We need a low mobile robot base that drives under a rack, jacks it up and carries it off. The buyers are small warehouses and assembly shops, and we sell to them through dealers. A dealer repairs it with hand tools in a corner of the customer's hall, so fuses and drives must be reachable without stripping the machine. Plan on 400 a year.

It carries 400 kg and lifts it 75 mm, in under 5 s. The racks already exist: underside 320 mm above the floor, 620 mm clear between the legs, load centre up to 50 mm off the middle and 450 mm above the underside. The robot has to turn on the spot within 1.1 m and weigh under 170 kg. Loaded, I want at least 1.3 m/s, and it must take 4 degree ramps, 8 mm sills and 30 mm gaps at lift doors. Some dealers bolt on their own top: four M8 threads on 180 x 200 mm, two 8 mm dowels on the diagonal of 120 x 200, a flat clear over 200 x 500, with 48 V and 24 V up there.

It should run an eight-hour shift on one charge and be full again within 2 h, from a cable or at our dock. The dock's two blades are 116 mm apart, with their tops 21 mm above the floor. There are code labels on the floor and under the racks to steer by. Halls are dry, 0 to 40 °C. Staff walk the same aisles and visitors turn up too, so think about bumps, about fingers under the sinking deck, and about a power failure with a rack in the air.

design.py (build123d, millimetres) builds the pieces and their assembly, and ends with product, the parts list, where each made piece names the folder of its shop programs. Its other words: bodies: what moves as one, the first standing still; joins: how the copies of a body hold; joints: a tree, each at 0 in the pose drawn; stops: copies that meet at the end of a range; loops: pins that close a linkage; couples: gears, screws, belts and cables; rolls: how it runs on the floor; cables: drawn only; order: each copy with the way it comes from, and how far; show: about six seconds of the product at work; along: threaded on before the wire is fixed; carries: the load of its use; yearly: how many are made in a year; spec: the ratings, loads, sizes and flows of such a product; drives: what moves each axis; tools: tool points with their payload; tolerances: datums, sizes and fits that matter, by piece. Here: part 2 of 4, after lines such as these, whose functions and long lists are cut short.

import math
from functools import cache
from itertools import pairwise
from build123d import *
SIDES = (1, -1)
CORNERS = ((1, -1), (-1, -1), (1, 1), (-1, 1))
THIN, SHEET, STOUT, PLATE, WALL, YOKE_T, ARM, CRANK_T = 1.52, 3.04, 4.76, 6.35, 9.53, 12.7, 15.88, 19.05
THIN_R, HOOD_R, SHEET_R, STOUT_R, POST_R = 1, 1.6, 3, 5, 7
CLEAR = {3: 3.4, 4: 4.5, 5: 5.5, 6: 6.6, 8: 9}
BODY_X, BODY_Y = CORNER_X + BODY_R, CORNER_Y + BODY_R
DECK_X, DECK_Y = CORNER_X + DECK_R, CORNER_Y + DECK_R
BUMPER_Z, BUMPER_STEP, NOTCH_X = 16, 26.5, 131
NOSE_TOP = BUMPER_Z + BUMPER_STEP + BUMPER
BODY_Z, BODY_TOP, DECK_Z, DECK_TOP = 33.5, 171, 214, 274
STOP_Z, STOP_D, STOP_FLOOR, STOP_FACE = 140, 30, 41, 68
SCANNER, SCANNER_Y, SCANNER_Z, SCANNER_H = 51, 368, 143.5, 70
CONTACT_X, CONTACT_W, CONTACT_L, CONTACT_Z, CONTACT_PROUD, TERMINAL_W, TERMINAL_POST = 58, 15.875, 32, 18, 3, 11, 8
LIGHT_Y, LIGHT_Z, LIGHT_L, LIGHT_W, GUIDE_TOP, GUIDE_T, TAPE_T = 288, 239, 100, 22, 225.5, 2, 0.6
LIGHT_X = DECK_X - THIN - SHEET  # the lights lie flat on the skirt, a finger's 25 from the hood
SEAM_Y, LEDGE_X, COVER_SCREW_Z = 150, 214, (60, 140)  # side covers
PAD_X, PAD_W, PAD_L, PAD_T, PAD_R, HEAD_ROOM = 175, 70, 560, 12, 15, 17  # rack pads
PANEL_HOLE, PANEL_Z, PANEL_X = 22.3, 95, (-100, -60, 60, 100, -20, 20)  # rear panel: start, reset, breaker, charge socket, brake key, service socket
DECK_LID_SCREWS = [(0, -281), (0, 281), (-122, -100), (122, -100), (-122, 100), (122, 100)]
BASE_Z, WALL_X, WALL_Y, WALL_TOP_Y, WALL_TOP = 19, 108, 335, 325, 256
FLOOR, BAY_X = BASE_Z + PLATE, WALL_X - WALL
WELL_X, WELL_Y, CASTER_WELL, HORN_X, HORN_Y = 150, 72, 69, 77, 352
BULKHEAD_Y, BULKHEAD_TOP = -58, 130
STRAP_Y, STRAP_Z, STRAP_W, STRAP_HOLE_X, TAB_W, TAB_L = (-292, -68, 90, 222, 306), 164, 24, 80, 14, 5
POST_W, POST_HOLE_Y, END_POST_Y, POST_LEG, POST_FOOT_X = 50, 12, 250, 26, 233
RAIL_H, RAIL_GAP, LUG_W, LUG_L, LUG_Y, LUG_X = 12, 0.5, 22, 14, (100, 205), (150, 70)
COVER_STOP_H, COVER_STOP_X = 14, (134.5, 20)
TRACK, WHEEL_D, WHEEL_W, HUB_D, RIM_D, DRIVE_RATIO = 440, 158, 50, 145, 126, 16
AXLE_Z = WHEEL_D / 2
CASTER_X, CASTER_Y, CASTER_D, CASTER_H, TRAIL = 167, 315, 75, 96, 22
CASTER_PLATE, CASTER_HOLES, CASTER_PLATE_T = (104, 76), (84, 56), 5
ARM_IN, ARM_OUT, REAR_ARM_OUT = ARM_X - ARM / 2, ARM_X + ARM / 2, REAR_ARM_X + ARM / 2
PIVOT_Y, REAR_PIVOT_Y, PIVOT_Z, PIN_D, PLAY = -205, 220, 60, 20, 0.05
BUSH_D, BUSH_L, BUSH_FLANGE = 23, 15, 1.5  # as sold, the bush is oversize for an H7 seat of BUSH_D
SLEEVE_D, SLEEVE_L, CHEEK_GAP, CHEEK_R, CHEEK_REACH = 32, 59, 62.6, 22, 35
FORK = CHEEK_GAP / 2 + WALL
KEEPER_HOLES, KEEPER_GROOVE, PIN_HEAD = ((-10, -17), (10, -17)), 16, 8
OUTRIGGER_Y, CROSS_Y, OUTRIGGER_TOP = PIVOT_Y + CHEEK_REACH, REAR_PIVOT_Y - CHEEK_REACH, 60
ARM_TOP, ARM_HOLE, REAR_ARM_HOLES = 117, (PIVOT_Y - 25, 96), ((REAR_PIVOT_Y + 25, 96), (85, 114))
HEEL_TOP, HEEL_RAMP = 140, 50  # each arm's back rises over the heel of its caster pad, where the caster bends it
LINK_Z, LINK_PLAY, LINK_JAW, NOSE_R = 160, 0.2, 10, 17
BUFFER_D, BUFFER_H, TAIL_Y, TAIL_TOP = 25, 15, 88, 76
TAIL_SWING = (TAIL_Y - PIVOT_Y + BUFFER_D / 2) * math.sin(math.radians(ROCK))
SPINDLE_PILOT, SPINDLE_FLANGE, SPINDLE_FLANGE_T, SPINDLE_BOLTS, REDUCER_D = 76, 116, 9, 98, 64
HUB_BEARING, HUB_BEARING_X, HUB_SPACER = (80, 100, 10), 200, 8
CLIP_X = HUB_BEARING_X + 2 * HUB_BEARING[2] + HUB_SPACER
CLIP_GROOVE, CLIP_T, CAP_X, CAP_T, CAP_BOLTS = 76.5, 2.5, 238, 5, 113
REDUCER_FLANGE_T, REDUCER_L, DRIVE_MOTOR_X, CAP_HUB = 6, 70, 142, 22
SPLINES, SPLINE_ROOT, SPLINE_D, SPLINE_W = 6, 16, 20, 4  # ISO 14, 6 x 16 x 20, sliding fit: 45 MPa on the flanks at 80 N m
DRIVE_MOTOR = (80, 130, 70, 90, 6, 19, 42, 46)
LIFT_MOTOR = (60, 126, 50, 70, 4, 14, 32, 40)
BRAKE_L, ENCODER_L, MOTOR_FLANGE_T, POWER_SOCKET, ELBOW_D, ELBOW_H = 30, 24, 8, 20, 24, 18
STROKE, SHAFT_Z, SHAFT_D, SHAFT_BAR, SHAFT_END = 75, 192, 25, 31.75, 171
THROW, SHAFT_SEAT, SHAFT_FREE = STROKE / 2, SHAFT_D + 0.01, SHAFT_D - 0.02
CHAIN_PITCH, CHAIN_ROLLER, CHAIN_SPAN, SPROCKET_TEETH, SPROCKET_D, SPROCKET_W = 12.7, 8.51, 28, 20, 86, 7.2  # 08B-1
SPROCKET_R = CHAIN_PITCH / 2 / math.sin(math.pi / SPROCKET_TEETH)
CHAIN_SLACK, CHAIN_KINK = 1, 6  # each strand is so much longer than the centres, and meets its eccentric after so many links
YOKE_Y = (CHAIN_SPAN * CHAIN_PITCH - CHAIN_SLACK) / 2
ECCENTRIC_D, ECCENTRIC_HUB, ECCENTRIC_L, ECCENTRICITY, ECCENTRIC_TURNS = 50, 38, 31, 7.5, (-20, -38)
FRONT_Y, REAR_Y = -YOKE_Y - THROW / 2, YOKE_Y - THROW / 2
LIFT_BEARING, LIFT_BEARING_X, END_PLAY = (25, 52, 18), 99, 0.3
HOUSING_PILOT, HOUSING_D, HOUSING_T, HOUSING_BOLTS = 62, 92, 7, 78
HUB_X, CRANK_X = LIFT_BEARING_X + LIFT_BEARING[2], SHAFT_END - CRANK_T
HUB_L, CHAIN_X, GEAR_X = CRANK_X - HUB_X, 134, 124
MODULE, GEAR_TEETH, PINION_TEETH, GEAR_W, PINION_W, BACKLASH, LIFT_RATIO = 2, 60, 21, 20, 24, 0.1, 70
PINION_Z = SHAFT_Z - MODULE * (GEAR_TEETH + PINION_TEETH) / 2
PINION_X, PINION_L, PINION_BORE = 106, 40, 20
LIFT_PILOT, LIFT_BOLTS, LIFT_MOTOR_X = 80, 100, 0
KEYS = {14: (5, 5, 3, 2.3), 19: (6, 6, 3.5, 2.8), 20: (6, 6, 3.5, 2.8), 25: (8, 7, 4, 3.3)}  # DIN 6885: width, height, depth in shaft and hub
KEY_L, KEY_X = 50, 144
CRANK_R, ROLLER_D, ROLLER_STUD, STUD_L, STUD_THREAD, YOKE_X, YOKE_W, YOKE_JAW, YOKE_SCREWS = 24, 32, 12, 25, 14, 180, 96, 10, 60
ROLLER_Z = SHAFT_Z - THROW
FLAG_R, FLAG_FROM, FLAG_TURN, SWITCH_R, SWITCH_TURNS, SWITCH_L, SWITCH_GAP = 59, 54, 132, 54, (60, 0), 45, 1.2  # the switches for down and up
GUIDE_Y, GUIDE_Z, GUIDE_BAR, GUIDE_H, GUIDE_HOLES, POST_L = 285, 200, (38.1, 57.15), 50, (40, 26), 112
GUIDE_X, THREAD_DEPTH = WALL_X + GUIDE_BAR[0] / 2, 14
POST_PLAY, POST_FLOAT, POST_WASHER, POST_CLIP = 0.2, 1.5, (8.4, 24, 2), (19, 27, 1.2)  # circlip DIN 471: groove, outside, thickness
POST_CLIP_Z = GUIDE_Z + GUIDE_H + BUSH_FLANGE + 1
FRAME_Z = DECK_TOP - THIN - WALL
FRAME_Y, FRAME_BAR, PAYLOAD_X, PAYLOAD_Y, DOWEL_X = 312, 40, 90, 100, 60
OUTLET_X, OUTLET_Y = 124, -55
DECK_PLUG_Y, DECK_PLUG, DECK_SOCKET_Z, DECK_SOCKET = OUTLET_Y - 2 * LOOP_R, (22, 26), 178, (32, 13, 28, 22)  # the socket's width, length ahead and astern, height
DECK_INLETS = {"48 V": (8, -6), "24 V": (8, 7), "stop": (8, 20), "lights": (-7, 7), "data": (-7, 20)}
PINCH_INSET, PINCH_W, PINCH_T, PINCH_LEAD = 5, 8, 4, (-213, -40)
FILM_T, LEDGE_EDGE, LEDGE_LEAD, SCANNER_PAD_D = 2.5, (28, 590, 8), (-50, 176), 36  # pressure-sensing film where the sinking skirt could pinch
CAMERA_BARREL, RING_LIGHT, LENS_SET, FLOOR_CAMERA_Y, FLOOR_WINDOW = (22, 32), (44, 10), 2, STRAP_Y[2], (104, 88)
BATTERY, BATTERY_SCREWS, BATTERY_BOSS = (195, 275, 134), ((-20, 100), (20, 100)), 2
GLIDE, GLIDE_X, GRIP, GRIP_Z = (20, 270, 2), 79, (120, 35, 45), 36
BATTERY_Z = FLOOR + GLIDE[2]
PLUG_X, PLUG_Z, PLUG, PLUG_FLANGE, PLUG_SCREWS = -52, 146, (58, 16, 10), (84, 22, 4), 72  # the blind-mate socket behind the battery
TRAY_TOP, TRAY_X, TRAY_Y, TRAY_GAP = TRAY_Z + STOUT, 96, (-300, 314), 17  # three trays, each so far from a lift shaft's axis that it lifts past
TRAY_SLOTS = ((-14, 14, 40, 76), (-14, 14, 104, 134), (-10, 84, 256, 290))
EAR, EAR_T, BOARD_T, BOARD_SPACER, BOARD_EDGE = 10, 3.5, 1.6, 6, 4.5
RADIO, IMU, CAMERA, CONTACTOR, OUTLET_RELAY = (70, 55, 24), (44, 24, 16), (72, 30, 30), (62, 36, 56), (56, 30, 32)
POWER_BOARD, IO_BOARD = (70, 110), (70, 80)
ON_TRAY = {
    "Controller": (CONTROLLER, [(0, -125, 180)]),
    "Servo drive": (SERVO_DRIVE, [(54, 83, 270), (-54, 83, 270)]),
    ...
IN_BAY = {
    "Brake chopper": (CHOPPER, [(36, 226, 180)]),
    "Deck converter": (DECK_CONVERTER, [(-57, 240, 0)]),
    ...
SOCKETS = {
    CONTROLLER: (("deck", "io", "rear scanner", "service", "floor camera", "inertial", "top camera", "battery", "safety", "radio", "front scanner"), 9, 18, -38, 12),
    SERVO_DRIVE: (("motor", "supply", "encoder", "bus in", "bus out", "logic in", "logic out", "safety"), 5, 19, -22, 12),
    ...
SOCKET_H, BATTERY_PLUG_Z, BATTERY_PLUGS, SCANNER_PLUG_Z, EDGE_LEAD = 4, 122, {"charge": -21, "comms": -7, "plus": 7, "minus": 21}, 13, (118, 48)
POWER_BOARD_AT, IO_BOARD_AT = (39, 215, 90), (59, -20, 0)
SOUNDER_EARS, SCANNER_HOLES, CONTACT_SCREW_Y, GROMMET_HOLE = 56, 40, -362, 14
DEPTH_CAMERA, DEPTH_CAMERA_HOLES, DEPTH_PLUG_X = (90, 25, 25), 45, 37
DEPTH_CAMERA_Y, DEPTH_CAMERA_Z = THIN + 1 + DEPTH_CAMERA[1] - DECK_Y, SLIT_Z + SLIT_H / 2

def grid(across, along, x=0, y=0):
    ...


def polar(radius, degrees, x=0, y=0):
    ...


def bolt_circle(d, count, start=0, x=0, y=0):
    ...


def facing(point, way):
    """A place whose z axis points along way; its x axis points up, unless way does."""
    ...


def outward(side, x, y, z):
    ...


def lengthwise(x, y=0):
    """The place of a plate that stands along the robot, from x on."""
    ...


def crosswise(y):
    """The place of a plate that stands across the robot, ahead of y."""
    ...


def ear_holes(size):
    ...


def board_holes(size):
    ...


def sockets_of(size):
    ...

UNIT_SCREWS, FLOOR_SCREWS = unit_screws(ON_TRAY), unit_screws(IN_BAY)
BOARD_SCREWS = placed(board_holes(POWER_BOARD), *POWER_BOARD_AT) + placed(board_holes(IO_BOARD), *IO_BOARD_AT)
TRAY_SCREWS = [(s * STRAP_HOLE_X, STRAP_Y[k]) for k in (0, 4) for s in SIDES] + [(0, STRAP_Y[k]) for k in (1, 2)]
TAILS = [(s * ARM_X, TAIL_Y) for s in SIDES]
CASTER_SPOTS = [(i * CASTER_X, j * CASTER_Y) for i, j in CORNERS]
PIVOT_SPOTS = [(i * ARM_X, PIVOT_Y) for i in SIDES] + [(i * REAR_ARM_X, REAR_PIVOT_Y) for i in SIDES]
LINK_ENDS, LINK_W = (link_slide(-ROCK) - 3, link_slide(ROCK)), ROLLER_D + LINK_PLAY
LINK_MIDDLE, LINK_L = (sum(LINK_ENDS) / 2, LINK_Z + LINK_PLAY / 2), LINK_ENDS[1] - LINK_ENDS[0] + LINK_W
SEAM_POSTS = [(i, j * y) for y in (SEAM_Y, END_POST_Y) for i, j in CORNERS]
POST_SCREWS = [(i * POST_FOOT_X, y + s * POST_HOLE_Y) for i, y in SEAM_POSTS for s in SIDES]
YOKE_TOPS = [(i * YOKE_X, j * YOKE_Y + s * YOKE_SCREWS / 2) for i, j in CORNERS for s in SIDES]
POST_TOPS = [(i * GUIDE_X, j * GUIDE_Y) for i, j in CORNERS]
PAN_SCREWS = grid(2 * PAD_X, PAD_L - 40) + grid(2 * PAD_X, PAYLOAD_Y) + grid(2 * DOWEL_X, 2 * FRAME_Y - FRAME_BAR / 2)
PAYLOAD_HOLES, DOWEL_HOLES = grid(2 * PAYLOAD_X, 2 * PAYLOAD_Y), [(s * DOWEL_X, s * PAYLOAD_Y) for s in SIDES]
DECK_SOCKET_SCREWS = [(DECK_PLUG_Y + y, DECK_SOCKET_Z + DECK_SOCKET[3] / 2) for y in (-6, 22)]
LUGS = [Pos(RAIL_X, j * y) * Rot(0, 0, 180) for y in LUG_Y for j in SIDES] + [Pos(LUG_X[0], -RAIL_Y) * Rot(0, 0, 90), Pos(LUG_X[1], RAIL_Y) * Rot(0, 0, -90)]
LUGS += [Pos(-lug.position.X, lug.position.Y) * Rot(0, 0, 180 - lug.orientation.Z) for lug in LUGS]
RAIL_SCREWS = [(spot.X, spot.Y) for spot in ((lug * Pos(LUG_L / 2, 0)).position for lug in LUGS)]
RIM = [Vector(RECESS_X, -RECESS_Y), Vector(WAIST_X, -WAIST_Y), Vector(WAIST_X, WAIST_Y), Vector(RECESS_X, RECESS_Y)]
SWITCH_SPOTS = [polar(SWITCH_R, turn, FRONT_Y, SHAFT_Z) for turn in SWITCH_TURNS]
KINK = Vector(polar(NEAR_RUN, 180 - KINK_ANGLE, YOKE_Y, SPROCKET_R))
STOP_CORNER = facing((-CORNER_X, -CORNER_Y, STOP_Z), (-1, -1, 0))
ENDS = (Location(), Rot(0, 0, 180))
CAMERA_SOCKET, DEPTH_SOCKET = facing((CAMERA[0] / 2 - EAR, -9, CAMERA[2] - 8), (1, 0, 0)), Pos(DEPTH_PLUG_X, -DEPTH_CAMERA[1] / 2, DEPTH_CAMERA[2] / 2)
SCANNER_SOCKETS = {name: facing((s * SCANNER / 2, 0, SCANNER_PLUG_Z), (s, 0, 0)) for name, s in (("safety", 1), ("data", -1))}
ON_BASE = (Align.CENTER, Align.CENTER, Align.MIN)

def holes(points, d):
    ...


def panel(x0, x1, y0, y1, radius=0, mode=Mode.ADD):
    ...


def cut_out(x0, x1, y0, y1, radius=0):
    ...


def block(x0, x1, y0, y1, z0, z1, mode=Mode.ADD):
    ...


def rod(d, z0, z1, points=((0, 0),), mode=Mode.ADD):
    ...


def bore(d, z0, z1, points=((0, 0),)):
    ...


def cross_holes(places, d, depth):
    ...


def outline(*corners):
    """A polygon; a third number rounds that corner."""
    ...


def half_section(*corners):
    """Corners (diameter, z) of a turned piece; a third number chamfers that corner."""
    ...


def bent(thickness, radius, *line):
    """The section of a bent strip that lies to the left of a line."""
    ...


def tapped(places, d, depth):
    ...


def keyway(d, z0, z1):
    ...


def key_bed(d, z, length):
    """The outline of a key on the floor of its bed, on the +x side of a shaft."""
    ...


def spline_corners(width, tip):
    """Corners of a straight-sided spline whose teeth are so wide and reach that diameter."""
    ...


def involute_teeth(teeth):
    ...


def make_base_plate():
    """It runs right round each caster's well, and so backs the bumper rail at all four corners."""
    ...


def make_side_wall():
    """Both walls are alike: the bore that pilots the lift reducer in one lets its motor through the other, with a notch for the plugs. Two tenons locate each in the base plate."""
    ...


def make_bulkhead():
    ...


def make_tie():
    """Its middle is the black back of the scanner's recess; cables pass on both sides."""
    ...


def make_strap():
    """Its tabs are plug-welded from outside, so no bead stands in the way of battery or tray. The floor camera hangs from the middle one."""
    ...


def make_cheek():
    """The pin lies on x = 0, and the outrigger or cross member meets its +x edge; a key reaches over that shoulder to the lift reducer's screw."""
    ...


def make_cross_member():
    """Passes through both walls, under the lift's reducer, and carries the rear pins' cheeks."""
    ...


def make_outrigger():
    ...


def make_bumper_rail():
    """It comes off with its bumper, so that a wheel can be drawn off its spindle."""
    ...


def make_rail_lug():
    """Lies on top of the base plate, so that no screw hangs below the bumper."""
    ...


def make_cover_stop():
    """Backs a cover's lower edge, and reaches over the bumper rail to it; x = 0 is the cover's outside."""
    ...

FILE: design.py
def make_seam_post():
    """Screwed down, so that the rockers and their pins can come out sideways; its bend clears the bumper rail."""
    face = BODY_X - THIN
    with BuildPart() as post:
        extrude(Plane.XZ * bent(STOUT, POST_R, (face - POST_LEG, FLOOR), (face, FLOOR), (face, COVER_SCREW_Z[1] + 10)), POST_W / 2, both=True)
        cross_holes([outward(1, face, s * POST_HOLE_Y, z) for s in SIDES for z in COVER_SCREW_Z], 4, STOUT + 1)
        bore(CLEAR[5], FLOOR, FLOOR + STOUT, [(POST_FOOT_X, s * POST_HOLE_Y) for s in SIDES])
    return post.part


# ---------------------------------------------------------------- suspension and wheels

def caster_end(j, pivot):
    """Corners of an arm from its top, round the caster's pad and the pin, to the arch over the outrigger; j is -1 in front."""
    pad, heel, toe, pin = CASTER_H + WALL, CASTER_Y - CASTER_PLATE[1] / 2, CASTER_Y + 25, abs(pivot)
    corners = [(heel - HEEL_RAMP, ARM_TOP, 40), (heel, HEEL_TOP, 20), (toe, pad + 7, 3), (toe, pad), (heel, pad), (heel, CASTER_H + 1), (heel - 20, 84, 20),
               (pin + 20, PIVOT_Z - 26, 22), (pin - 23, PIVOT_Z - 26, 22), (pin - 28, OUTRIGGER_TOP + 6, 5)]
    return [(j * y, *rest) for y, *rest in corners]


def make_rocker_arm():
    tail, tail_end, boss = FLOOR + BUFFER_H + TAIL_SWING, TAIL_Y + 16, SPINDLE_FLANGE / 2 + 2
    lug, lug_top = LINK_L / 2 + LINK_JAW, LINK_MIDDLE[1] + LINK_W / 2 + LINK_JAW
    with BuildPart() as arm:
        with BuildSketch():
            add(outline(*caster_end(-1, PIVOT_Y), (-boss - 20, OUTRIGGER_TOP + 6, 30), (-40, 42), (40, 42), (TAIL_Y - 20, tail, 20),
                        (tail_end, tail, 4), (tail_end, TAIL_TOP, 4), (TAIL_Y - 16, TAIL_TOP + 6, 15), (40, ARM_TOP)))
            with Locations((0, AXLE_Z)):
                Circle(boss)
            panel(LINK_MIDDLE[0] - lug, LINK_MIDDLE[0] + lug, AXLE_Z, lug_top, LINK_W / 2 + LINK_JAW)
            with Locations(LINK_MIDDLE):
                SlotOverall(LINK_L, LINK_W, mode=Mode.SUBTRACT)
            holes([(0, AXLE_Z)], SPINDLE_PILOT)
            holes(bolt_circle(SPINDLE_BOLTS, 4, 0, 0, AXLE_Z), CLEAR[8])
            holes([ARM_HOLE], CLEAR[6])  # holds it on the mill
            holes([(PIVOT_Y, PIVOT_Z)], SLEEVE_D)
        extrude(amount=ARM)
    return arm.part


def make_rear_arm():
    """Runs inboard of the rocker, under the crank and over the wheel's reducer; its nose carries a roller."""
    under, over = LINK_Z - NOSE_R, LINK_Z + NOSE_R
    with BuildPart() as arm:
        with BuildSketch():
            add(outline(*caster_end(1, REAR_PIVOT_Y), (108, OUTRIGGER_TOP + 6, 40), (62, 116, 60), (22, under, 20), (0, under), (0, over), (34, over, 40), (114, ARM_TOP, 40)))
            with Locations((0, LINK_Z)):
                Circle(NOSE_R)
            holes([(0, LINK_Z)], ROLLER_STUD)
            holes(REAR_ARM_HOLES, CLEAR[6])  # hold it on the mill
            holes([(REAR_PIVOT_Y, PIVOT_Z)], SLEEVE_D)
        extrude(amount=ARM)
    return arm.part


def make_caster_pad():
    with BuildPart() as pad:
        with BuildSketch():
            RectangleRounded(*CASTER_PLATE, 6)
            holes(grid(*CASTER_HOLES), 8)
        extrude(amount=WALL)
    return pad.part


def make_pivot_sleeve():
    end, seat = SLEEVE_L / 2, SLEEVE_D + 0.06  # pressed into its arm
    with BuildPart() as sleeve:
        revolve(half_section((BUSH_D, -end, 0.5), (SLEEVE_D - 0.5, -end, 0.5), (SLEEVE_D - 0.5, -ARM / 2 - 1), (seat, -ARM / 2), (seat, ARM / 2), (34.925, ARM / 2), (34.925, end, 0.5), (BUSH_D, end, 0.5)), Axis.Z)
    return sleeve.part


def make_pivot_pin():
    d, groove, head = PIN_D - PLAY, FORK + SHEET + 0.2, FORK + PIN_HEAD
    with BuildPart() as pin:
        revolve(half_section((0, -FORK), (d, -FORK, 1), (d, FORK), (KEEPER_GROOVE, FORK), (KEEPER_GROOVE, groove), (d, groove), (d, head, 1), (0, head)), Axis.Z)
    return pin.part


def make_keeper():
    with BuildPart() as keeper:
        with BuildSketch():
            panel(-18, 18, -25, -KEEPER_GROOVE / 2 - 0.2, 2)
            holes(KEEPER_HOLES, CLEAR[5])
        extrude(amount=SHEET)
    return keeper.part


def make_spindle():
    """z = 0 lies on the rocker arm's outer face; the bearings' seat is g6."""
    d, shoulder, clip = HUB_BEARING[0] - 0.02, HUB_BEARING_X - ARM_OUT, CLIP_X - ARM_OUT
    pilot, end, groove = SPINDLE_PILOT - 0.03, clip + 6.5, clip + CLIP_T + 0.15
    with BuildPart() as spindle:
        revolve(half_section((REDUCER_D, 1 - ARM, 0.5), (pilot, 1 - ARM, 0.5), (pilot, 0), (SPINDLE_FLANGE, 0, 0.5), (SPINDLE_FLANGE, SPINDLE_FLANGE_T, 0.5), (d + 4, SPINDLE_FLANGE_T), (d + 4, shoulder),
                             (d, shoulder), (d, clip), (CLIP_GROOVE, clip), (CLIP_GROOVE, groove), (d, groove), (d, end, 0.5), (REDUCER_D, end, 0.5)), Axis.Z)
        bore(8, 0, SPINDLE_FLANGE_T, bolt_circle(SPINDLE_BOLTS, 4))
    return spindle.part


def make_wheel_hub():
    """z = 0 is the middle of the tread; the bearings' seat is N7."""
    half, seat, face = WHEEL_W / 2, HUB_BEARING_X - TRACK / 2, CAP_X - TRACK / 2
    d = HUB_BEARING[1] - 0.03
    with BuildPart() as hub:
        revolve(half_section((d - 5, seat - 2), (RIM_D, seat - 2), (RIM_D, -half, 0.5), (HUB_D, -half), (HUB_D, half), (RIM_D, half, 0.5), (RIM_D, face), (d, face, 0.5), (d, seat), (d - 5, seat)), Axis.Z)
        tapped([Pos(x, y, face) for x, y in bolt_circle(CAP_BOLTS, 6)], 6, 13)
    return hub.part


def make_tyre():
    half = WHEEL_W / 2
    with BuildPart() as tyre:
        revolve(Plane.XZ * outline((HUB_D / 2, -half), (WHEEL_D / 2 - 0.5, -half, 3), (WHEEL_D / 2, 0), (WHEEL_D / 2 - 0.5, half, 3), (HUB_D / 2, half)), Axis.Z)
    return tyre.part


def make_hub_spacer():
    d = HUB_BEARING[1]
    with BuildPart() as ring:
        revolve(half_section((d - 5, 0), (d - 0.2, 0, 0.3), (d - 0.2, HUB_SPACER), (d - 5, HUB_SPACER)), Axis.Z)
    return ring.part


def make_spindle_spacer():
    """Keeps the inner rings as far apart as the outer ones."""
    d = HUB_BEARING[0]
    with BuildPart() as ring:
        revolve(half_section((d + 0.1, 0), (d + 5, 0, 0.3), (d + 5, HUB_SPACER), (d + 0.1, HUB_SPACER)), Axis.Z)
    return ring.part


def make_drive_cap():
    pilot = HUB_BEARING[1] - 0.07
    with BuildPart() as cap:
        revolve(half_section((SPLINE_ROOT, -CAP_HUB, 0.5), (32, -CAP_HUB, 0.5), (32, -2), (pilot, -2, 0.5), (pilot, 0), (RIM_D - 2, 0), (RIM_D - 2, CAP_T, 0.5), (SPLINE_ROOT, CAP_T, 0.5)), Axis.Z)
        bore(CLEAR[6], 0, CAP_T, bolt_circle(CAP_BOLTS, 6))
        extrude(Pos(0, 0, -CAP_HUB) * outline(*spline_corners(SPLINE_W, SPLINE_D + 0.6)), CAP_HUB + CAP_T, mode=Mode.SUBTRACT)
    return cap.part


# ---------------------------------------------------------------- lift

def make_lift_shaft():
    """The bearing seats are m5; beyond them hubs and cranks slide on."""
    half = [(SHAFT_BAR, LIFT_BEARING_X), (SHAFT_SEAT, LIFT_BEARING_X), (SHAFT_SEAT, HUB_X), (SHAFT_FREE, HUB_X), (SHAFT_FREE, SHAFT_END, 1), (0, SHAFT_END)]
    with BuildPart() as shaft:
        revolve(half_section(*half, *[(d, -z, *rest) for d, z, *rest in reversed(half)]), Axis.Z)
        for s in SIDES:
            extrude(key_bed(SHAFT_D, s * KEY_X, KEY_L), SHAFT_D, mode=Mode.SUBTRACT)
    return shaft.part


def make_bearing_housing():
    """z = 0 lies on the wall's outer face; the self-aligning bearing floats in an H7 seat, and so takes up the weldment's width and twist."""
    d, seat, lip, pilot = LIFT_BEARING[1], HUB_X - WALL_X + END_PLAY, HUB_X - WALL_X + 4, HOUSING_PILOT - 0.03
    with BuildPart() as housing:
        revolve(half_section((d, -9, 0.5), (pilot, -9, 0.5), (pilot, 0), (HOUSING_D, 0, 0.5), (HOUSING_D, HOUSING_T, 0.5), (HOUSING_PILOT, HOUSING_T), (HOUSING_PILOT, lip, 0.5), (d - 6, lip, 0.5), (d - 6, seat), (d, seat)), Axis.Z)
        bore(CLEAR[6], 0, HOUSING_T, bolt_circle(HOUSING_BOLTS, 4, 45))
    return housing.part


def keyed_hub(z0, z1, d):
    """The blank of a wheel from z0 to z1 on a hub that reaches from the bearing to the crank."""
    return half_section((SHAFT_D, 0, 0.5), (33.5, 0), (33.5, 1), (42, 2), (42, z0), (d, z0), (d, z1), (42, z1), (42, HUB_L, 0.5), (SHAFT_D, HUB_L, 0.5))


def make_lift_gear():
    z0 = GEAR_X - HUB_X
    with BuildPart() as gear:
        revolve(keyed_hub(z0, z0 + GEAR_W, MODULE * (GEAR_TEETH + 2) + 1), Axis.Z)
        extrude(involute_teeth(GEAR_TEETH), HUB_L, mode=Mode.INTERSECT)
        keyway(SHAFT_D, 0, HUB_L)
    return gear.part


def make_lift_pinion():
    z0, tip = PINION_L - PINION_W, MODULE * (PINION_TEETH + 2) + 1
    with BuildPart() as pinion:
        revolve(half_section((PINION_BORE, 0, 0.5), (34, 0, 0.5), (34, z0), (tip, z0), (tip, PINION_L), (PINION_BORE, PINION_L, 0.5)), Axis.Z)
        extrude(involute_teeth(PINION_TEETH), PINION_L, mode=Mode.INTERSECT)
        keyway(PINION_BORE, 0, PINION_L)
    return pinion.part


def sprocket_gap():
    """Five points of the gap on +x: tip, end of the seat, root, end of the seat, tip; the flanks turn about the neighbouring rollers."""
    seat, roller = CHAIN_ROLLER / 2 + 0.08, Vector(SPROCKET_R, 0)
    neighbour = Vector(polar(SPROCKET_R, 360 / SPROCKET_TEETH))
    joint = roller + (neighbour - roller).normalized() * seat
    flank, top = CHAIN_PITCH - seat, SPROCKET_D / 2
    tip = polar(top, 360 / SPROCKET_TEETH - math.degrees(math.acos((top**2 + SPROCKET_R**2 - flank**2) / (2 * top * SPROCKET_R))))
    return [(tip[0], -tip[1]), (joint.X, -joint.Y), (SPROCKET_R - seat, 0), (joint.X, joint.Y), tip], flank


def make_sprocket():
    z0 = CHAIN_X - HUB_X - SPROCKET_W / 2
    (a, b, c, d, e), flank = sprocket_gap()
    with BuildPart() as sprocket:
        revolve(keyed_hub(z0, z0 + SPROCKET_W, SPROCKET_D), Axis.Z)
        with BuildSketch() as gap:
            with BuildLine():
                RadiusArc(a, b, -flank)
                ThreePointArc(b, c, d)
                RadiusArc(d, e, -flank)
                Polyline(e, (e[0] + 2, e[1]), (a[0] + 2, a[1]), a)
            make_face()
        one = extrude(amount=HUB_L, mode=Mode.PRIVATE)
        with PolarLocations(0, SPROCKET_TEETH):
            add(one, mode=Mode.SUBTRACT)
        keyway(SHAFT_D, 0, HUB_L)
    return sprocket.part


def make_chain_eccentric():
    """The chain's rollers run over its rim. Turned about its screw it takes up a strand's wear: the lower one levels the deck at mid-stroke, the upper one takes the slack."""
    z0, z1 = (CHAIN_X - WALL_X + s * SPROCKET_W / 2 for s in (-1, 1))
    with BuildPart() as eccentric:
        revolve(half_section((0, 0), (ECCENTRIC_HUB, 0, 0.5), (ECCENTRIC_HUB, z0), (ECCENTRIC_D, z0, 0.5), (ECCENTRIC_D, z1, 0.5), (ECCENTRIC_HUB, z1), (ECCENTRIC_HUB, ECCENTRIC_L), (0, ECCENTRIC_L)), Axis.Z)
        bore(8.5, 0, ECCENTRIC_L, [(ECCENTRICITY, 0)])
    return eccentric.part


def make_shaft_spacer():
    length = HUB_L - STOUT
    with BuildPart() as spacer:
        revolve(half_section((SHAFT_D, 0, 0.5), (33.5, 0), (33.5, 1), (38.1, 2), (38.1, length, 0.5), (SHAFT_D, length, 0.5)), Axis.Z)
        keyway(SHAFT_D, 0, length)
    return spacer.part


def make_switch_flag():
    """Its trailing edge covers one switch with the deck down, its leading edge the other with the deck up."""
    width, _, _, depth = KEYS[SHAFT_D]
    with BuildPart() as flag:
        with BuildSketch():
            Circle(FLAG_R)
            Polygon((0, 0), *[polar(2 * FLAG_R, FLAG_FROM - 90 + k * FLAG_TURN / 2) for k in range(3)], align=None, mode=Mode.INTERSECT)
            Circle(CRANK_R)
            holes([(0, 0)], SHAFT_D + 0.3)
            cut_out(0, SHAFT_D / 2 + depth + 0.1, -width / 2 - 0.15, width / 2 + 0.15)
        extrude(amount=STOUT)
    return flag.part


def make_crank():
    """The follower's stud is screwed in from outside, through the yoke; its shank bears in the reamed mouth of the thread."""
    with BuildPart() as crank:
        with BuildSketch():
            Circle(CRANK_R)
            with Locations((-THROW, 0)):
                Circle(ROLLER_D / 2 - 1)
            lean = math.degrees(math.acos((ROLLER_D / 2 - 1 - CRANK_R) / THROW))
            Polygon(polar(CRANK_R, lean), polar(ROLLER_D / 2 - 1, lean, -THROW), polar(ROLLER_D / 2 - 1, -lean, -THROW), polar(CRANK_R, -lean), align=None)
            holes([(0, 0)], SHAFT_D)
            holes([(-THROW, 0)], ROLLER_STUD)
        extrude(amount=CRANK_T)
        keyway(SHAFT_D, 0, CRANK_T)
        cross_holes([facing((CRANK_R, 0, CRANK_T / 2), (1, 0, 0))], 6, CRANK_R / 2)
    return crank.part


def make_yoke():
    """The deck's weight lays the slot's upper face on the roller, which enters by the chamfer; the plate fills its slot in the hood at every height."""
    half, foot = YOKE_W / 2, ROLLER_Z - ROLLER_D / 2 - YOKE_JAW
    with BuildPart() as yoke:
        with BuildSketch():
            add(outline((-half, foot, 24), (half, foot, 24), (half, FRAME_Z), (-half, FRAME_Z)))
            with Locations((0, ROLLER_Z - 0.1)):
                SlotCenterToCenter(THROW + 3, ROLLER_D + 0.2, mode=Mode.SUBTRACT)
        extrude(amount=YOKE_T)
        chamfer(yoke.faces().sort_by(Axis.Z)[-1].inner_wires()[0].edges(), 1)
        tapped([facing((s * YOKE_SCREWS / 2, FRAME_Z, YOKE_T / 2), (0, 1, 0)) for s in SIDES], 8, THREAD_DEPTH)
    return yoke.part


def make_guide_block():
    """One short bush takes the side load; the four rollers set the deck's level."""
    with BuildPart() as guide:
        Box(*GUIDE_BAR, GUIDE_H, align=ON_BASE)
        bore(BUSH_D, 0, GUIDE_H)
        chamfer(guide.edges().filter_by(GeomType.CIRCLE), 0.5)
        cross_holes([outward(1, 0, y, z) for y, z in grid(*GUIDE_HOLES, 0, GUIDE_H / 2)], CLEAR[6], GUIDE_BAR[0])
    return guide.part


def make_guide_post():
    """It hangs in its bush by a circlip until the deck is on, and is screwed fast where that bush holds it."""
    d, groove = PIN_D - POST_PLAY, POST_CLIP_Z - FRAME_Z
    with BuildPart() as post:
        revolve(half_section((0, -POST_L), (d, -POST_L, 1), (d, groove - 0.3), (POST_CLIP[0], groove - 0.3), (POST_CLIP[0], groove + POST_CLIP[2]), (d, groove + POST_CLIP[2]), (d, 0, 1), (0, 0)), Axis.Z)
        tapped([Location()], 8, THREAD_DEPTH)
    return post.part


def make_lift_frame():
    """The payload's face has four M8 threads and two 8 H7 dowel holes; nothing stands above it over 210 x 550."""
    outer, inner = PAD_X + PAD_W / 2, PAD_X - PAD_W / 2
    with BuildPart() as frame:
        with BuildSketch():
            RectangleRounded(2 * outer, 2 * FRAME_Y, 20)
            cut_out(-inner, inner, FRAME_BAR / 2 - PAYLOAD_Y, PAYLOAD_Y - FRAME_BAR / 2, 20)
            for s in SIDES:
                cut_out(-inner, inner, s * (PAYLOAD_Y + FRAME_BAR / 2), s * (FRAME_Y - FRAME_BAR), 20)
            holes(YOKE_TOPS, CLEAR[8])
            holes(POST_TOPS, 8 + 2 * POST_FLOAT)
            holes(PAN_SCREWS + DECK_LID_SCREWS, 5)
            holes(PAYLOAD_HOLES + DOWEL_HOLES, 8)
        extrude(amount=WALL)
    return frame.part


# ---------------------------------------------------------------- tray and boards

def tray_between(y0, y1):
    with BuildPart() as tray:
        with BuildSketch():
            panel(-TRAY_X, TRAY_X, y0, y1, 4)
            for slot in (s for s in TRAY_SLOTS if y0 < s[2] < y1):
                cut_out(*slot, 5)
            for points, d in ((TRAY_SCREWS, CLEAR[4]), (UNIT_SCREWS, 4), (BOARD_SCREWS, 3)):
                if here := [p for p in points if y0 < p[1] < y1]:
                    holes(here, d)
        extrude(amount=STOUT)
    return tray.part


def make_front_tray():
    return tray_between(TRAY_Y[0], FRONT_Y - TRAY_GAP)


def make_tray():
    """Lifts out between the shafts once deck and hood are off."""
    return tray_between(FRONT_Y + TRAY_GAP, REAR_Y - TRAY_GAP)


def make_rear_tray():
    return tray_between(REAR_Y + TRAY_GAP, TRAY_Y[1])


def circuit_board(size):
    with BuildPart() as board:
        with BuildSketch():
            RectangleRounded(*size, 2)
            holes(board_holes(size), 3.2)
        extrude(amount=BOARD_T)
    return board.part


def make_power_board():
    return circuit_board(POWER_BOARD)


def make_io_board():
    return circuit_board(IO_BOARD)

# ---------------------------------------------------------------- bought units, drawn to their catalogue sizes

def hex_socket(key, top, depth):
    with BuildSketch(Plane.XY.offset(top)) as socket:
        RegularPolygon(key / 2, 6, major_radius=False)
    extrude(socket.sketch, -depth, mode=Mode.SUBTRACT)


@cache
def cap_screw(d, length):
    head, key = {3: (5.5, 2.5), 4: (7, 3), 5: (8.5, 4), 6: (10, 5), 8: (13, 6)}[d]
    with BuildPart() as screw:
        revolve(half_section((0, -length), (d, -length, d / 12), (d, 0), (head, 0), (head, d), (0, d)), Axis.Z)
        hex_socket(key, d, d / 2)
    return screw.part


@cache
def button_screw(d, length):
    head, key = {3: (5.7, 2), 4: (7.6, 2.5), 5: (9.5, 3), 6: (10.5, 4), 8: (14, 5)}[d]
    high = 0.55 * d
    with BuildPart() as screw:
        revolve(half_section((0, -length), (d, -length, d / 12), (d, 0), (head, 0), (head, 0.15 * high), (0.9 * head, 0.4 * high), (1.25 * key, high), (0, high)), Axis.Z)
        hex_socket(key, high, 0.6 * high)
    return screw.part


def make_set_screw():
    with BuildPart() as screw:
        revolve(half_section((0, -8), (6, -8, 0.6), (6, 0), (0, 0)), Axis.Z)
        hex_socket(3, 0, 3)
    return screw.part


@cache
def ring(inside, outside, length):
    with BuildPart() as tube:
        rod(outside, 0, length)
        bore(inside, 0, length)
    return tube.part


@cache
def nut(d, flats, high):
    with BuildPart() as body:
        with BuildSketch():
            RegularPolygon(flats / 2, 6, major_radius=False)
            holes([(0, 0)], d)
        extrude(amount=high)
    return body.part


def bearing_rings(size):
    """Inner and outer ring; balls and seals are drawn with the outer one."""
    d, outside, width = size
    land = d + 0.32 * (outside - d)
    with BuildPart() as outer:
        seal = outside - 0.3 * (outside - d)
        revolve(half_section((land + 0.2, 0.3), (seal, 0.3), (seal, 0), (outside, 0), (outside, width), (seal, width), (seal, width - 0.3), (land + 0.2, width - 0.3)), Axis.Z)
    return ring(d, land, width), outer.part


def make_bush():
    with BuildPart() as bush:
        revolve(half_section((PIN_D, -BUSH_L), (BUSH_D, -BUSH_L, 0.4), (BUSH_D, 0), (30, 0), (30, BUSH_FLANGE), (PIN_D, BUSH_FLANGE, 0.4)), Axis.Z)
    return bush.part


def make_circlip():
    with BuildPart() as clip:
        add(ring(CLIP_GROOVE, 90, CLIP_T))
        block(0, 50, -4, 4, 0, CLIP_T, Mode.SUBTRACT)
        bore(3, 0, CLIP_T, [polar(41.8, s * 11) for s in SIDES])
    return clip.part


def make_post_clip():
    groove, outside, thick = POST_CLIP
    with BuildPart() as clip:
        add(ring(groove, outside, thick))
        block(0, outside, -1.5, 1.5, 0, thick, Mode.SUBTRACT)
        bore(2, 0, thick, [polar((groove + outside) / 4, s * 18) for s in SIDES])
    return clip.part


def make_buffer():
    with BuildPart() as buffer:
        rod(BUFFER_D, 0, BUFFER_H)
        rod(6, -6, 0)
    return buffer.part


def grommet(hole, sheet):
    with BuildPart() as eye:
        revolve(half_section((hole - 4, -1.5), (hole - 1, -1.5), (hole + 1.4, 0), (hole, 0), (hole, sheet), (hole + 4, sheet), (hole + 4, sheet + 1, 0.4), (hole - 4, sheet + 1)), Axis.Z)
    return eye.part


def make_deck_socket():
    """The plug enters from below, on the z axis."""
    width, ahead, astern, high = DECK_SOCKET
    wall = WALL_X - OUTLET_X
    with BuildPart() as socket:
        block(wall, wall + width, -ahead, astern, 0, high)
        bore(16, 0, 6)
        cross_holes([outward(1, wall, y - DECK_PLUG_Y, z - DECK_SOCKET_Z) for y, z in DECK_SOCKET_SCREWS], CLEAR[4], width + 1)
        sockets(level(DECK_INLETS.values(), high), 8)
    return socket.part


def make_deck_plug():
    """Passes through the hood's grommet."""
    d, length = DECK_PLUG
    with BuildPart() as plug:
        revolve(half_section((0, -length), (d, -length, 1), (d, 0), (16, 0), (16, 5.5, 0.5), (0, 5.5)), Axis.Z)
    return plug.part


def strip(width, length, thick):
    with BuildPart() as bar:
        Box(width, length, thick, align=ON_BASE)
    return bar.part


def make_pinch_edge():
    """Runs round the hood's rim; a finger under the sinking deck presses it."""
    with BuildPart() as edge:
        for inset, mode in ((PINCH_INSET, Mode.ADD), (PINCH_INSET + PINCH_W, Mode.SUBTRACT)):
            with BuildSketch():
                Polygon(*RIM, *[-p for p in RIM], align=None)
                offset(amount=-inset, kind=Kind.INTERSECTION)
            extrude(amount=PINCH_T, mode=mode)
    return edge.part


def make_ledge_edge():
    """Its lip is stuck to the hood's wall, and it lies on the covers' ledge; a hand or toe under the skirt presses it."""
    width, length, lip = LEDGE_EDGE
    with BuildPart() as edge:
        extrude(Plane.XZ * outline((0, 0), (width, 0), (width, FILM_T, 1.5), (FILM_T, FILM_T, 1), (FILM_T, lip, 1), (0, lip)), length / 2, both=True)
    return edge.part


def make_scanner_pad():
    """A finger between the scanner's top and the skirt presses it."""
    with BuildPart() as pad:
        rod(SCANNER_PAD_D, 0, FILM_T)
    return pad.part


def make_shaft_key():
    with BuildPart() as key:
        extrude(key_bed(SHAFT_D, 0, KEY_L), KEYS[SHAFT_D][1])
    return key.part


def make_caster_plate():
    under = CASTER_H - CASTER_PLATE_T
    with BuildPart() as plate:
        with BuildSketch(Plane.XY.offset(under)):
            RectangleRounded(*CASTER_PLATE, 6)
            holes(grid(*CASTER_HOLES), CLEAR[8])
        extrude(amount=CASTER_PLATE_T)
        revolve(half_section((0, 79), (40, 79), (40, 82), (30, 82), (30, 85), (70, 85), (70, under), (0, under)), Axis.Z)
    return plate.part


def make_caster_fork():
    axle = CASTER_D / 2
    with BuildPart() as fork:
        revolve(half_section((0, 77), (66, 77, 2), (66, 84.95), (30.1, 84.95), (30.1, 82.05), (40.4, 82.05), (40.4, 78.7), (0, 78.7)), Axis.Z)
        extrude(Plane.YZ * outline((-26, 77), (TRAIL - 8, axle - 14, 12), (TRAIL + 16, axle - 14, 12), (28, 77)), 7, both=True)
        cross_holes([outward(1, 0, TRAIL, axle)], 12.1, 8)
    return fork.part


def make_caster_wheels():
    half = [(12, 7.1), (24, 7.1), (24, 8), (CASTER_D, 8, 2), (CASTER_D, 30, 2), (56, 30), (54, 27), (20, 27), (20, 30), (0, 30)]
    with BuildPart() as twin:
        revolve(half_section(*half, *[(d, -z, *rest) for d, z, *rest in reversed(half)]), Axis.Z)
    return twin.part


def motor_body(size, bolts, screw):
    with BuildSketch() as body:
        Rectangle(size, size)
        chamfer(body.vertices(), size / 7)
        holes(bolt_circle(bolts, 4, 45), 2 * screw + 1)
    return body.sketch


def make_stator(motor):
    """The flange's face lies on z = 0, and the plugs point to +x."""
    size, length, pilot, bolts, screw, shaft, rotor_d, rotor_l = motor
    rear = BRAKE_L + ENCODER_L - length
    with BuildPart() as stator:
        with BuildSketch():
            Rectangle(size, size)
            holes(bolt_circle(bolts, 4, 45), CLEAR[screw])
            Circle(bolts / 2 + screw + 0.5, mode=Mode.INTERSECT)
        extrude(amount=-MOTOR_FLANGE_T)
        extrude(Pos(0, 0, rear) * motor_body(size, bolts, screw), -rear - MOTOR_FLANGE_T)
        rod(pilot - 0.02, 0, 3)
        bore(shaft + 0.1, rear, 3)
        bore(rotor_d + 1, -16 - rotor_l - 0.1, -15.9)
    return stator.part


def sockets(places, d):
    """Round sockets with a key."""
    with BuildPart(mode=Mode.PRIVATE) as socket:
        rod(d, -1, SOCKET_H)
        block(d / 2 - 1, d / 2, -0.8, 0.8, 1, SOCKET_H, Mode.SUBTRACT)
    with Locations(*places):
        add(socket.part)


def motor_sockets(motor):
    size, length = motor[:2]
    return {name: facing((size / 2, 0, z - length), (1, 0, 0)) for name, z in (("motor", ENCODER_L + BRAKE_L / 2), ("encoder", ENCODER_L / 2))}


def make_brake(motor):
    size, length, _, bolts, screw, shaft, *_ = motor
    with BuildPart() as brake:
        extrude(Pos(0, 0, ENCODER_L - length) * motor_body(size, bolts, screw), BRAKE_L)
        bore(shaft + 0.1, -length, 0)
        sockets([motor_sockets(motor)["motor"]], POWER_SOCKET)
    return brake.part


def make_motor_plug():
    """An elbow that swivels; the cable leaves its side."""
    with BuildPart() as plug:
        revolve(half_section((POWER_SOCKET, 0), (ELBOW_D, 0), (ELBOW_D, ELBOW_H, 1), (0, ELBOW_H), (0, SOCKET_H + 0.5), (POWER_SOCKET, SOCKET_H + 0.5)), Axis.Z)
    return plug.part


def make_encoder(motor):
    size, length, _, bolts, screw, shaft, *_ = motor
    with BuildPart() as encoder:
        extrude(Pos(0, 0, -length) * motor_body(size, bolts, screw), ENCODER_L)
        bore(shaft + 0.1, 8 - length, 0)
        sockets([motor_sockets(motor)["encoder"]], 14)
    return encoder.part


def make_rotor(motor):
    _, length, _, _, _, shaft, rotor_d, rotor_l = motor
    with BuildPart() as rotor:
        rod(shaft, 9 - length, 28)
        rod(rotor_d, -16 - rotor_l, -16)
        extrude(key_bed(shaft, 17, 20), KEYS[shaft][1])
    return rotor.part


def make_reducer_input(motor):
    """The keyed hub and sun gear, from the motor's flange on."""
    shaft = motor[5]
    with BuildPart() as sun:
        revolve(half_section((shaft, 6), (shaft + 13, 6), (shaft + 13, 32), (12, 32), (12, 50), (0, 50), (0, 30), (shaft, 30)), Axis.Z)
        keyway(shaft, 6, 30)
    return sun.part


def reducer_room(motor, carrier_d, carrier_end, shaft, end):
    size, _, pilot, bolts, screw, motor_shaft, *_ = motor
    revolve(half_section((0, 0), (pilot, 0), (pilot, 4), (motor_shaft + 5, 4), (motor_shaft + 5, 5.9), (motor_shaft + 13.1, 5.9), (motor_shaft + 13.1, 32.1), (13, 32.1), (13, 35.9), (carrier_d + 0.1, 35.9),
                         (carrier_d + 0.1, carrier_end + 0.1), (shaft + 0.1, carrier_end + 0.1), (shaft + 0.1, end), (0, end)), Axis.Z, mode=Mode.SUBTRACT)
    bore(screw, 0, 14, bolt_circle(bolts, 4, 45))


def make_wheel_reducer_case():
    face, end = ARM_IN - DRIVE_MOTOR_X, REDUCER_L
    with BuildPart() as case:
        with BuildSketch():
            RectangleRounded(DRIVE_MOTOR[0], DRIVE_MOTOR[0], 8)
        extrude(amount=face - REDUCER_FLANGE_T)
        rod(SPINDLE_FLANGE, face - REDUCER_FLANGE_T, face)
        rod(REDUCER_D - 0.03, face, end)
        bore(CLEAR[8], face - REDUCER_FLANGE_T, face, bolt_circle(SPINDLE_BOLTS, 4))
        reducer_room(DRIVE_MOTOR, 50, end - 10, 20, end)
    return case.part


def make_wheel_reducer_output():
    end, tip = REDUCER_L, CAP_X + CAP_T - DRIVE_MOTOR_X
    with BuildPart() as carrier:
        revolve(half_section((13, 36), (50, 36), (50, end - 10), (20, end - 10), (20, end + 3), (SPLINE_ROOT - 0.04, end + 3), (SPLINE_ROOT - 0.04, tip, 0.5), (0, tip), (0, 51), (13, 51)), Axis.Z)
        extrude(Pos(0, 0, end + 3) * outline(*spline_corners(SPLINE_W - 0.12, SPLINE_D)), tip - end - 4)
    return carrier.part


def make_lift_reducer_case():
    face = BAY_X - LIFT_MOTOR_X
    with BuildPart() as case:
        with BuildSketch():
            RectangleRounded(LIFT_MOTOR[0] + 2, LIFT_MOTOR[0] + 2, 5)
        extrude(amount=26)
        rod(88, 26, face - 14)
        with BuildSketch(Plane.XY.offset(face - 14)):
            RectangleRounded(90, 90, 8)
            holes(bolt_circle(LIFT_BOLTS, 4, 45), 6)
        extrude(amount=14)
        rod(LIFT_PILOT - 0.03, face, face + 4)
        reducer_room(LIFT_MOTOR, 68, face - 20, 30, face + 4)
    return case.part


def make_lift_reducer_output():
    face, seat = BAY_X - LIFT_MOTOR_X, PINION_X - LIFT_MOTOR_X
    tip, d = seat + PINION_L - 1, PINION_BORE - 0.02
    with BuildPart() as carrier:
        revolve(half_section((13, 36), (68, 36), (68, face - 20), (30, face - 20), (30, seat), (d, seat), (d, tip, 0.5), (0, tip), (0, 51), (13, 51)), Axis.Z)
        extrude(key_bed(PINION_BORE, tip - 19, 32), KEYS[PINION_BORE][1])
        bore(6, tip - 16, tip)
    return carrier.part


def make_follower_stud():
    with BuildPart() as stud:
        revolve(half_section((0, -STUD_L), (ROLLER_STUD, -STUD_L, 1), (ROLLER_STUD, 0), (21, 0), (21, 1), (16, 1), (16, 13.5), (24, 13.5), (24, 15), (0, 15)), Axis.Z)
        hex_socket(6, 15, 5)
    return stud.part


def make_follower_roller():
    with BuildPart() as roller:
        revolve(half_section((16.06, 1.1), (ROLLER_D, 1.1, 0.6), (ROLLER_D, 15, 0.6), (24.4, 15), (24.4, 13.4), (16.06, 13.4)), Axis.Z)
    return roller.part


def make_chain():
    step, half = 360 / SPROCKET_TEETH, SPROCKET_TEETH // 2
    run = [Vector(polar(SPROCKET_R, k * step - 90, YOKE_Y)) for k in range(half)]
    for a, b, count in ((Vector(YOKE_Y, SPROCKET_R), KINK, CHAIN_KINK), (KINK, Vector(-YOKE_Y, SPROCKET_R), CHAIN_SPAN - CHAIN_KINK)):
        run += [a + (b - a) * k / count for k in range(count)]
    pins = run + [-p for p in run]
    links = [Pos((a + b) / 2) * Rot(0, 0, math.degrees(math.atan2((b - a).Y, (b - a).X))) for a, b in pairwise(pins + pins[:1])]
    with BuildPart() as chain:
        rod(CHAIN_ROLLER, -3.9, 3.9, [(p.X, p.Y) for p in pins])
        for first, z, high in ((0, 3.9, 11.8), (1, 5.4, 10.9)):
            with BuildSketch(Plane.XY.offset(z), Plane.XY.offset(-z - 1.5)):
                with Locations(*links[first::2]):
                    SlotCenterToCenter(CHAIN_PITCH, high)
            extrude(amount=1.5)
    return chain.part


def make_lift_switch():
    with BuildPart() as switch:
        rod(8, -SWITCH_L, 0)
    return switch.part


def make_battery():
    width, length, high = BATTERY
    with BuildPart() as pack:
        block(-width / 2, width / 2, BATTERY_BOSS, length, 0, high)
        fillet(pack.edges().filter_by(Axis.Y), 4)
        with Locations(*[facing((x, 0, z - BATTERY_Z), (0, 1, 0)) for x, z in BATTERY_SCREWS]):
            Cylinder(12, BATTERY_BOSS, align=ON_BASE)
        with Locations((PLUG_X, length, PLUG_Z - BATTERY_Z)):
            Box(PLUG[0] + 0.4, 2 * PLUG[2] + 2, PLUG[1] + 0.4, mode=Mode.SUBTRACT)
        sockets([facing((s * CONTACT_X, BATTERY_BOSS, BATTERY_PLUG_Z), (0, -1, 0)) for s in SIDES], 12)
        cross_holes([facing((x, 0, z - BATTERY_Z), (0, -1, 0)) for x, z in BATTERY_SCREWS], 6, 12)
        # the handle: a bar across a recess
        block(-GRIP[0] / 2, GRIP[0] / 2, 0, GRIP[1], GRIP_Z - GRIP[2] / 2, GRIP_Z + GRIP[2] / 2, Mode.SUBTRACT)
        with Locations(facing((0, BATTERY_BOSS + 7, GRIP_Z), (1, 0, 0))):
            Cylinder(6, GRIP[0] + 2)
    return pack.part


def make_battery_socket():
    """y = 0 lies on the bulkhead's back; the nose goes into the battery."""
    width, high, thick = PLUG_FLANGE
    with BuildPart() as socket:
        with BuildSketch(Plane.XZ):
            RectangleRounded(*PLUG[:2], 2)
        extrude(amount=BULKHEAD_Y + PLATE + WALL_Y - BATTERY[1] + PLUG[2])
        chamfer(socket.edges().group_by(Axis.Y)[0], 1.8)
        with BuildSketch(Plane.XZ):
            RectangleRounded(width, high, 3)
            holes([(s * PLUG_SCREWS / 2, 0) for s in SIDES], CLEAR[4])
        extrude(amount=-thick)
        sockets([facing((x, thick, 0), (0, 1, 0)) for x in BATTERY_PLUGS.values()], 10)
    return socket.part


def cased_unit(size, fins=0):
    """An electronic unit on a foot with two ears."""
    length, width, high = size
    with BuildPart() as unit:
        with BuildSketch():
            RectangleRounded(length, width, 3)
            holes(ear_holes(size), CLEAR[4])
        extrude(amount=EAR_T)
        with BuildSketch():
            RectangleRounded(length - 2 * EAR, width, 2)
        extrude(amount=high)
        for k in range(fins):
            block(EAR - length / 2, length / 2 - EAR, width / 2 - 7 - 6 * k, width / 2 - 4 - 6 * k, high - 5, high, Mode.SUBTRACT)
        if size in SOCKETS:
            sockets(level(sockets_of(size).values(), high), SOCKETS[size][-1])
        else:
            sockets([CAMERA_SOCKET], 8)
    return unit.part


def make_code_camera():
    """The ring light stands round the barrel's mouth."""
    top = CAMERA[2] + CAMERA_BARREL[1]
    with BuildPart() as camera:
        add(cased_unit(CAMERA))
        rod(CAMERA_BARREL[0], CAMERA[2], top)
        rod(RING_LIGHT[0], top - RING_LIGHT[1], top)
        bore(16, top - LENS_SET, top)
        bore(5, top - 1, top, bolt_circle((CAMERA_BARREL[0] + RING_LIGHT[0]) / 2, 12))
    return camera.part


def make_depth_camera():
    """y = 0 is its back."""
    length, depth, high = DEPTH_CAMERA
    with BuildPart() as camera:
        with BuildSketch(Plane.XZ):
            RectangleRounded(length, high, 4)
        extrude(amount=depth)
        cross_holes([facing((x, -depth, 0), (0, -1, 0)) for x in (-25, 0, 25)], 9, 1)
        cross_holes([facing((s * DEPTH_CAMERA_HOLES / 2, 0, 0), (0, 1, 0)) for s in SIDES], 3, 7)
        sockets([DEPTH_SOCKET], 7)
    return camera.part


def make_scanner():
    with BuildPart() as scanner:
        with BuildSketch():
            RectangleRounded(SCANNER, SCANNER, 7)
        extrude(amount=SCANNER_H / 2)
        chamfer(scanner.edges().group_by(Axis.Z)[-1], 0.8)
        revolve(half_section((0, SCANNER_H / 2), (46.5, SCANNER_H / 2), (41, SCANNER_H, 1.5), (0, SCANNER_H)), Axis.Z)
        bore(3, 0, 7, [(s * SCANNER_HOLES / 2, 0) for s in SIDES])
        sockets(SCANNER_SOCKETS.values(), 12)
    return scanner.part


def make_sounder():
    with BuildPart() as sounder:
        with BuildSketch():
            SlotCenterToCenter(SOUNDER_EARS, 12)
            holes([(s * SOUNDER_EARS / 2, 0) for s in SIDES], CLEAR[4])
        extrude(amount=EAR_T)
        revolve(half_section((0, 0), (42, 0), (42, 61), (36, 61), (12, 54), (0, 54)), Axis.Z)
    return sounder.part


def panel_unit(bezel, proud, behind):
    """A 22 mm panel fitting; the panel's face is z = 0."""
    with BuildPart() as fitting:
        revolve(half_section((0, -behind), (20, -behind), (20, -12), (22, -12), (22, 0), (bezel, 0), (bezel, proud, 1), (18, proud), (18, proud - 1), (0, proud - 1)), Axis.Z)
    return fitting.part


def make_key_switch():
    with BuildPart() as switch:
        add(panel_unit(28, 10, 30))
        block(-4, 4, -1, 1, 0, 10, Mode.SUBTRACT)
    return switch.part


def make_stop_head():
    face = STOP_FACE - STOP_FLOOR
    with BuildPart() as head:
        revolve(Plane.XZ * outline((0, 3), (8.9, 3), (8.9, 4.2), (11.5, 4.2), (11.5, face - 16), (STOP_D / 2, face - 16, 2), (STOP_D / 2, face, 3.5), (0, face)), Axis.Z)
    return head.part


def make_breaker():
    with BuildPart() as breaker:
        block(-20, 20, -20, 20, -THIN - 36, -THIN)
        rod(22, -THIN, 7)
        block(-9, 9, -3, 3, 7, 14)
    return breaker.part


def stick_on(length, width, high):
    with BuildPart() as bar:
        with BuildSketch():
            RectangleRounded(width, length, width / 3)
        extrude(amount=high)
        fillet(bar.edges().group_by(Axis.Z)[-1], 2)
    return bar.part


# ---------------------------------------------------------------- places that several copies share

AXLES = [outward(s, 0, 0, AXLE_Z) for s in SIDES]
DRIVES = [axle * Pos(0, 0, DRIVE_MOTOR_X) for axle in AXLES]
PIVOTS = [Plane((*spot, PIVOT_Z), x_dir=(0, i, 0), z_dir=(i, 0, 0)).location for spot, (i, _) in zip(PIVOT_SPOTS, CORNERS)]
CASTERS = [Pos(*spot) for spot in CASTER_SPOTS]
SHAFT_ENDS = [outward(i, 0, FRONT_Y if j < 0 else REAR_Y, SHAFT_Z) for i, j in CORNERS]
LIFT_DRIVE = outward(1, LIFT_MOTOR_X, REAR_Y, PINION_Z)
LIFT_PLUGS = LIFT_DRIVE * Rot(0, 0, 180)
GUIDES = [Pos(x, y, GUIDE_Z) for x, y in POST_TOPS]
LIGHTS = [Plane((i * LIGHT_X, j * LIGHT_Y, LIGHT_Z), x_dir=(0, 0, i * j), z_dir=(-i, 0, 0)).location for i, j in CORNERS]
DECK_SOCKET_PLACE = Pos(OUTLET_X, DECK_PLUG_Y, DECK_SOCKET_Z)
STOPS = [end * STOP_CORNER * Pos(0, 0, STOP_FLOOR) for end in ENDS]
SERVICE = [facing((-x, BODY_Y, PANEL_Z), (0, 1, 0)) for x in PANEL_X]
OUTLET, DEPTH_PLACE, PLUG_PLACE = Pos(OUTLET_X, OUTLET_Y, DECK_TOP), Pos(0, DEPTH_CAMERA_Y, DEPTH_CAMERA_Z), Pos(PLUG_X, BULKHEAD_Y + PLATE, PLUG_Z)
COVER_STOPS = [Pos(x, y, z) * Rot(0, 0, turn) * Plane.XZ.location for x, y, z, turn in (
    *((i * BODY_X, j * (WELL_Y + 10.5), FLOOR, 90 + 90 * i) for i, j in CORNERS), *((s * COVER_STOP_X[0], -BODY_Y, FLOOR, 90) for s in SIDES),
    *((s * COVER_STOP_X[1], BODY_Y, FLOOR, -90) for s in SIDES), (0, -BODY_Y, NOSE_TOP, 90))]
FLIP = Rot(180, 0, 0)
FLOOR_CAMERA = Pos(0, FLOOR_CAMERA_Y, STRAP_Z) * FLIP
SCANNER_PADS = [end * Pos(0, -SCANNER_Y, SCANNER_Z + SCANNER_H) for end in ENDS]
POWER_BOARD_PLACE, IO_BOARD_PLACE = (Pos(x, y, TRAY_TOP + BOARD_SPACER) * Rot(0, 0, turn) for x, y, turn in (POWER_BOARD_AT, IO_BOARD_AT))


def on_tray(name):
    return [Pos(x, y, TRAY_TOP) * Rot(0, 0, turn) for x, y, turn in ON_TRAY[name][1]]


def in_bay(name):
    return [Pos(x, y, FLOOR) * Rot(0, 0, turn) for x, y, turn in IN_BAY[name][1]]


def on_skirt(gap, thickness):
    return [Pos(i * (DECK_X - THIN - gap - thickness / 2), 0) * ENDS[j < 0] * lengthwise(-thickness / 2) for i, j in CORNERS]


def on_nose(points, y):
    return [facing((x, -y, z), (0, -1, 0)) for x, z in points]


def each(places, points, z, turn=Location()):
    return [place * Pos(x, y, z) * turn for place in places for x, y in points]


def level(points, z):
    return [Pos(x, y, z) for x, y in points]


def put(piece, places):
    return [place * piece for place in places]


if __name__ == "__main__":
    CENTRE = [(0, 0)]
    hub_inner, hub_outer = bearing_rings(HUB_BEARING)
    lift_inner, lift_outer = bearing_rings(LIFT_BEARING)
    hub_bearings = [axle * Pos(0, 0, HUB_BEARING_X + k * (HUB_BEARING[2] + HUB_SPACER)) for axle in AXLES for k in (0, 1)]
    followers = each(SHAFT_ENDS, [(-THROW, 0)], SHAFT_END) + [outward(s, REAR_ARM_OUT, 0, LINK_Z) for s in SIDES]
    switches = [outward(1, CRANK_X - STOUT - SWITCH_GAP, y, z) for y, z in SWITCH_SPOTS]
    bush, code_camera = make_bush(), make_code_camera()
    assembly = Compound(children=[
        Pos(0, 0, BASE_Z) * make_base_plate(),  # Base plate-1
        *put(make_side_wall(), [lengthwise(BAY_X), lengthwise(-WALL_X)]),  # Side wall
        crosswise(BULKHEAD_Y + PLATE) * make_bulkhead(),  # Bulkhead-1
        *put(make_tie(), [end * crosswise(PLATE - WALL_TOP_Y) for end in ENDS]),  # Tie
        *put(make_strap(), [Pos(0, y, STRAP_Z) for y in STRAP_Y]),  # Strap
        crosswise(CROSS_Y) * make_cross_member(),  # Cross member-1
        *put(make_outrigger(), [crosswise(OUTRIGGER_Y + WALL), ENDS[1] * crosswise(-OUTRIGGER_Y)]),  # Outrigger
        *put(make_cheek(), [Pos(x, y) * ENDS[y > 0] * lengthwise(face) for x, y in PIVOT_SPOTS for face in (-FORK, FORK - WALL)]),  # Cheek
        *put(make_bumper_rail(), [Pos(0, 0, BUMPER_Z + RAIL_H / 2) * Rot(0, turn, 0) for turn in (0, 180)]),  # Bumper rail
        *put(make_rail_lug(), each(LUGS, CENTRE, FLOOR)),  # Rail lug
        *put(button_screw(5, 8), level(RAIL_SCREWS, FLOOR + SHEET)),  # Rail screw, thread lock
        *put(make_cover_stop(), COVER_STOPS),  # Cover stop
        *put(make_seam_post(), [Pos(0, y) * ENDS[i < 0] for i, y in SEAM_POSTS]),  # Seam post
        *put(cap_screw(5, 10), level(POST_SCREWS, FLOOR + STOUT)),  # Post screw, thread lock
        *put(make_rocker_arm(), [lengthwise(ARM_IN), lengthwise(-ARM_OUT)]),  # Rocker arm
        *put(make_rear_arm(), [lengthwise(REAR_ARM_OUT - ARM), lengthwise(-REAR_ARM_OUT)]),  # Rear arm
        *put(make_caster_pad(), each(CASTERS, CENTRE, CASTER_H)),  # Caster pad
        *put(make_pivot_sleeve(), PIVOTS),  # Pivot sleeve
        *put(bush, [pivot * turn * Pos(0, 0, SLEEVE_L / 2) for pivot in PIVOTS for turn in (Location(), FLIP)]),  # Pivot bush
        *put(make_pivot_pin(), PIVOTS),  # Pivot pin
        *put(make_keeper(), each(PIVOTS, CENTRE, FORK)),  # Keeper
        *put(cap_screw(5, 12), each(PIVOTS, KEEPER_HOLES, FORK + SHEET)),  # Keeper screw, thread lock
        *put(make_buffer(), level(TAILS, FLOOR)),  # Buffer
        *put(make_caster_plate(), CASTERS),  # Caster plate
        *put(make_caster_fork(), CASTERS),  # Caster fork
        *put(make_caster_wheels(), [caster * outward(1, 0, TRAIL, CASTER_D / 2) for caster in CASTERS]),  # Caster wheels
        *put(cap_screw(8, 16), each(CASTERS, grid(*CASTER_HOLES), CASTER_H - CASTER_PLATE_T, FLIP)),  # Caster screw, thread lock
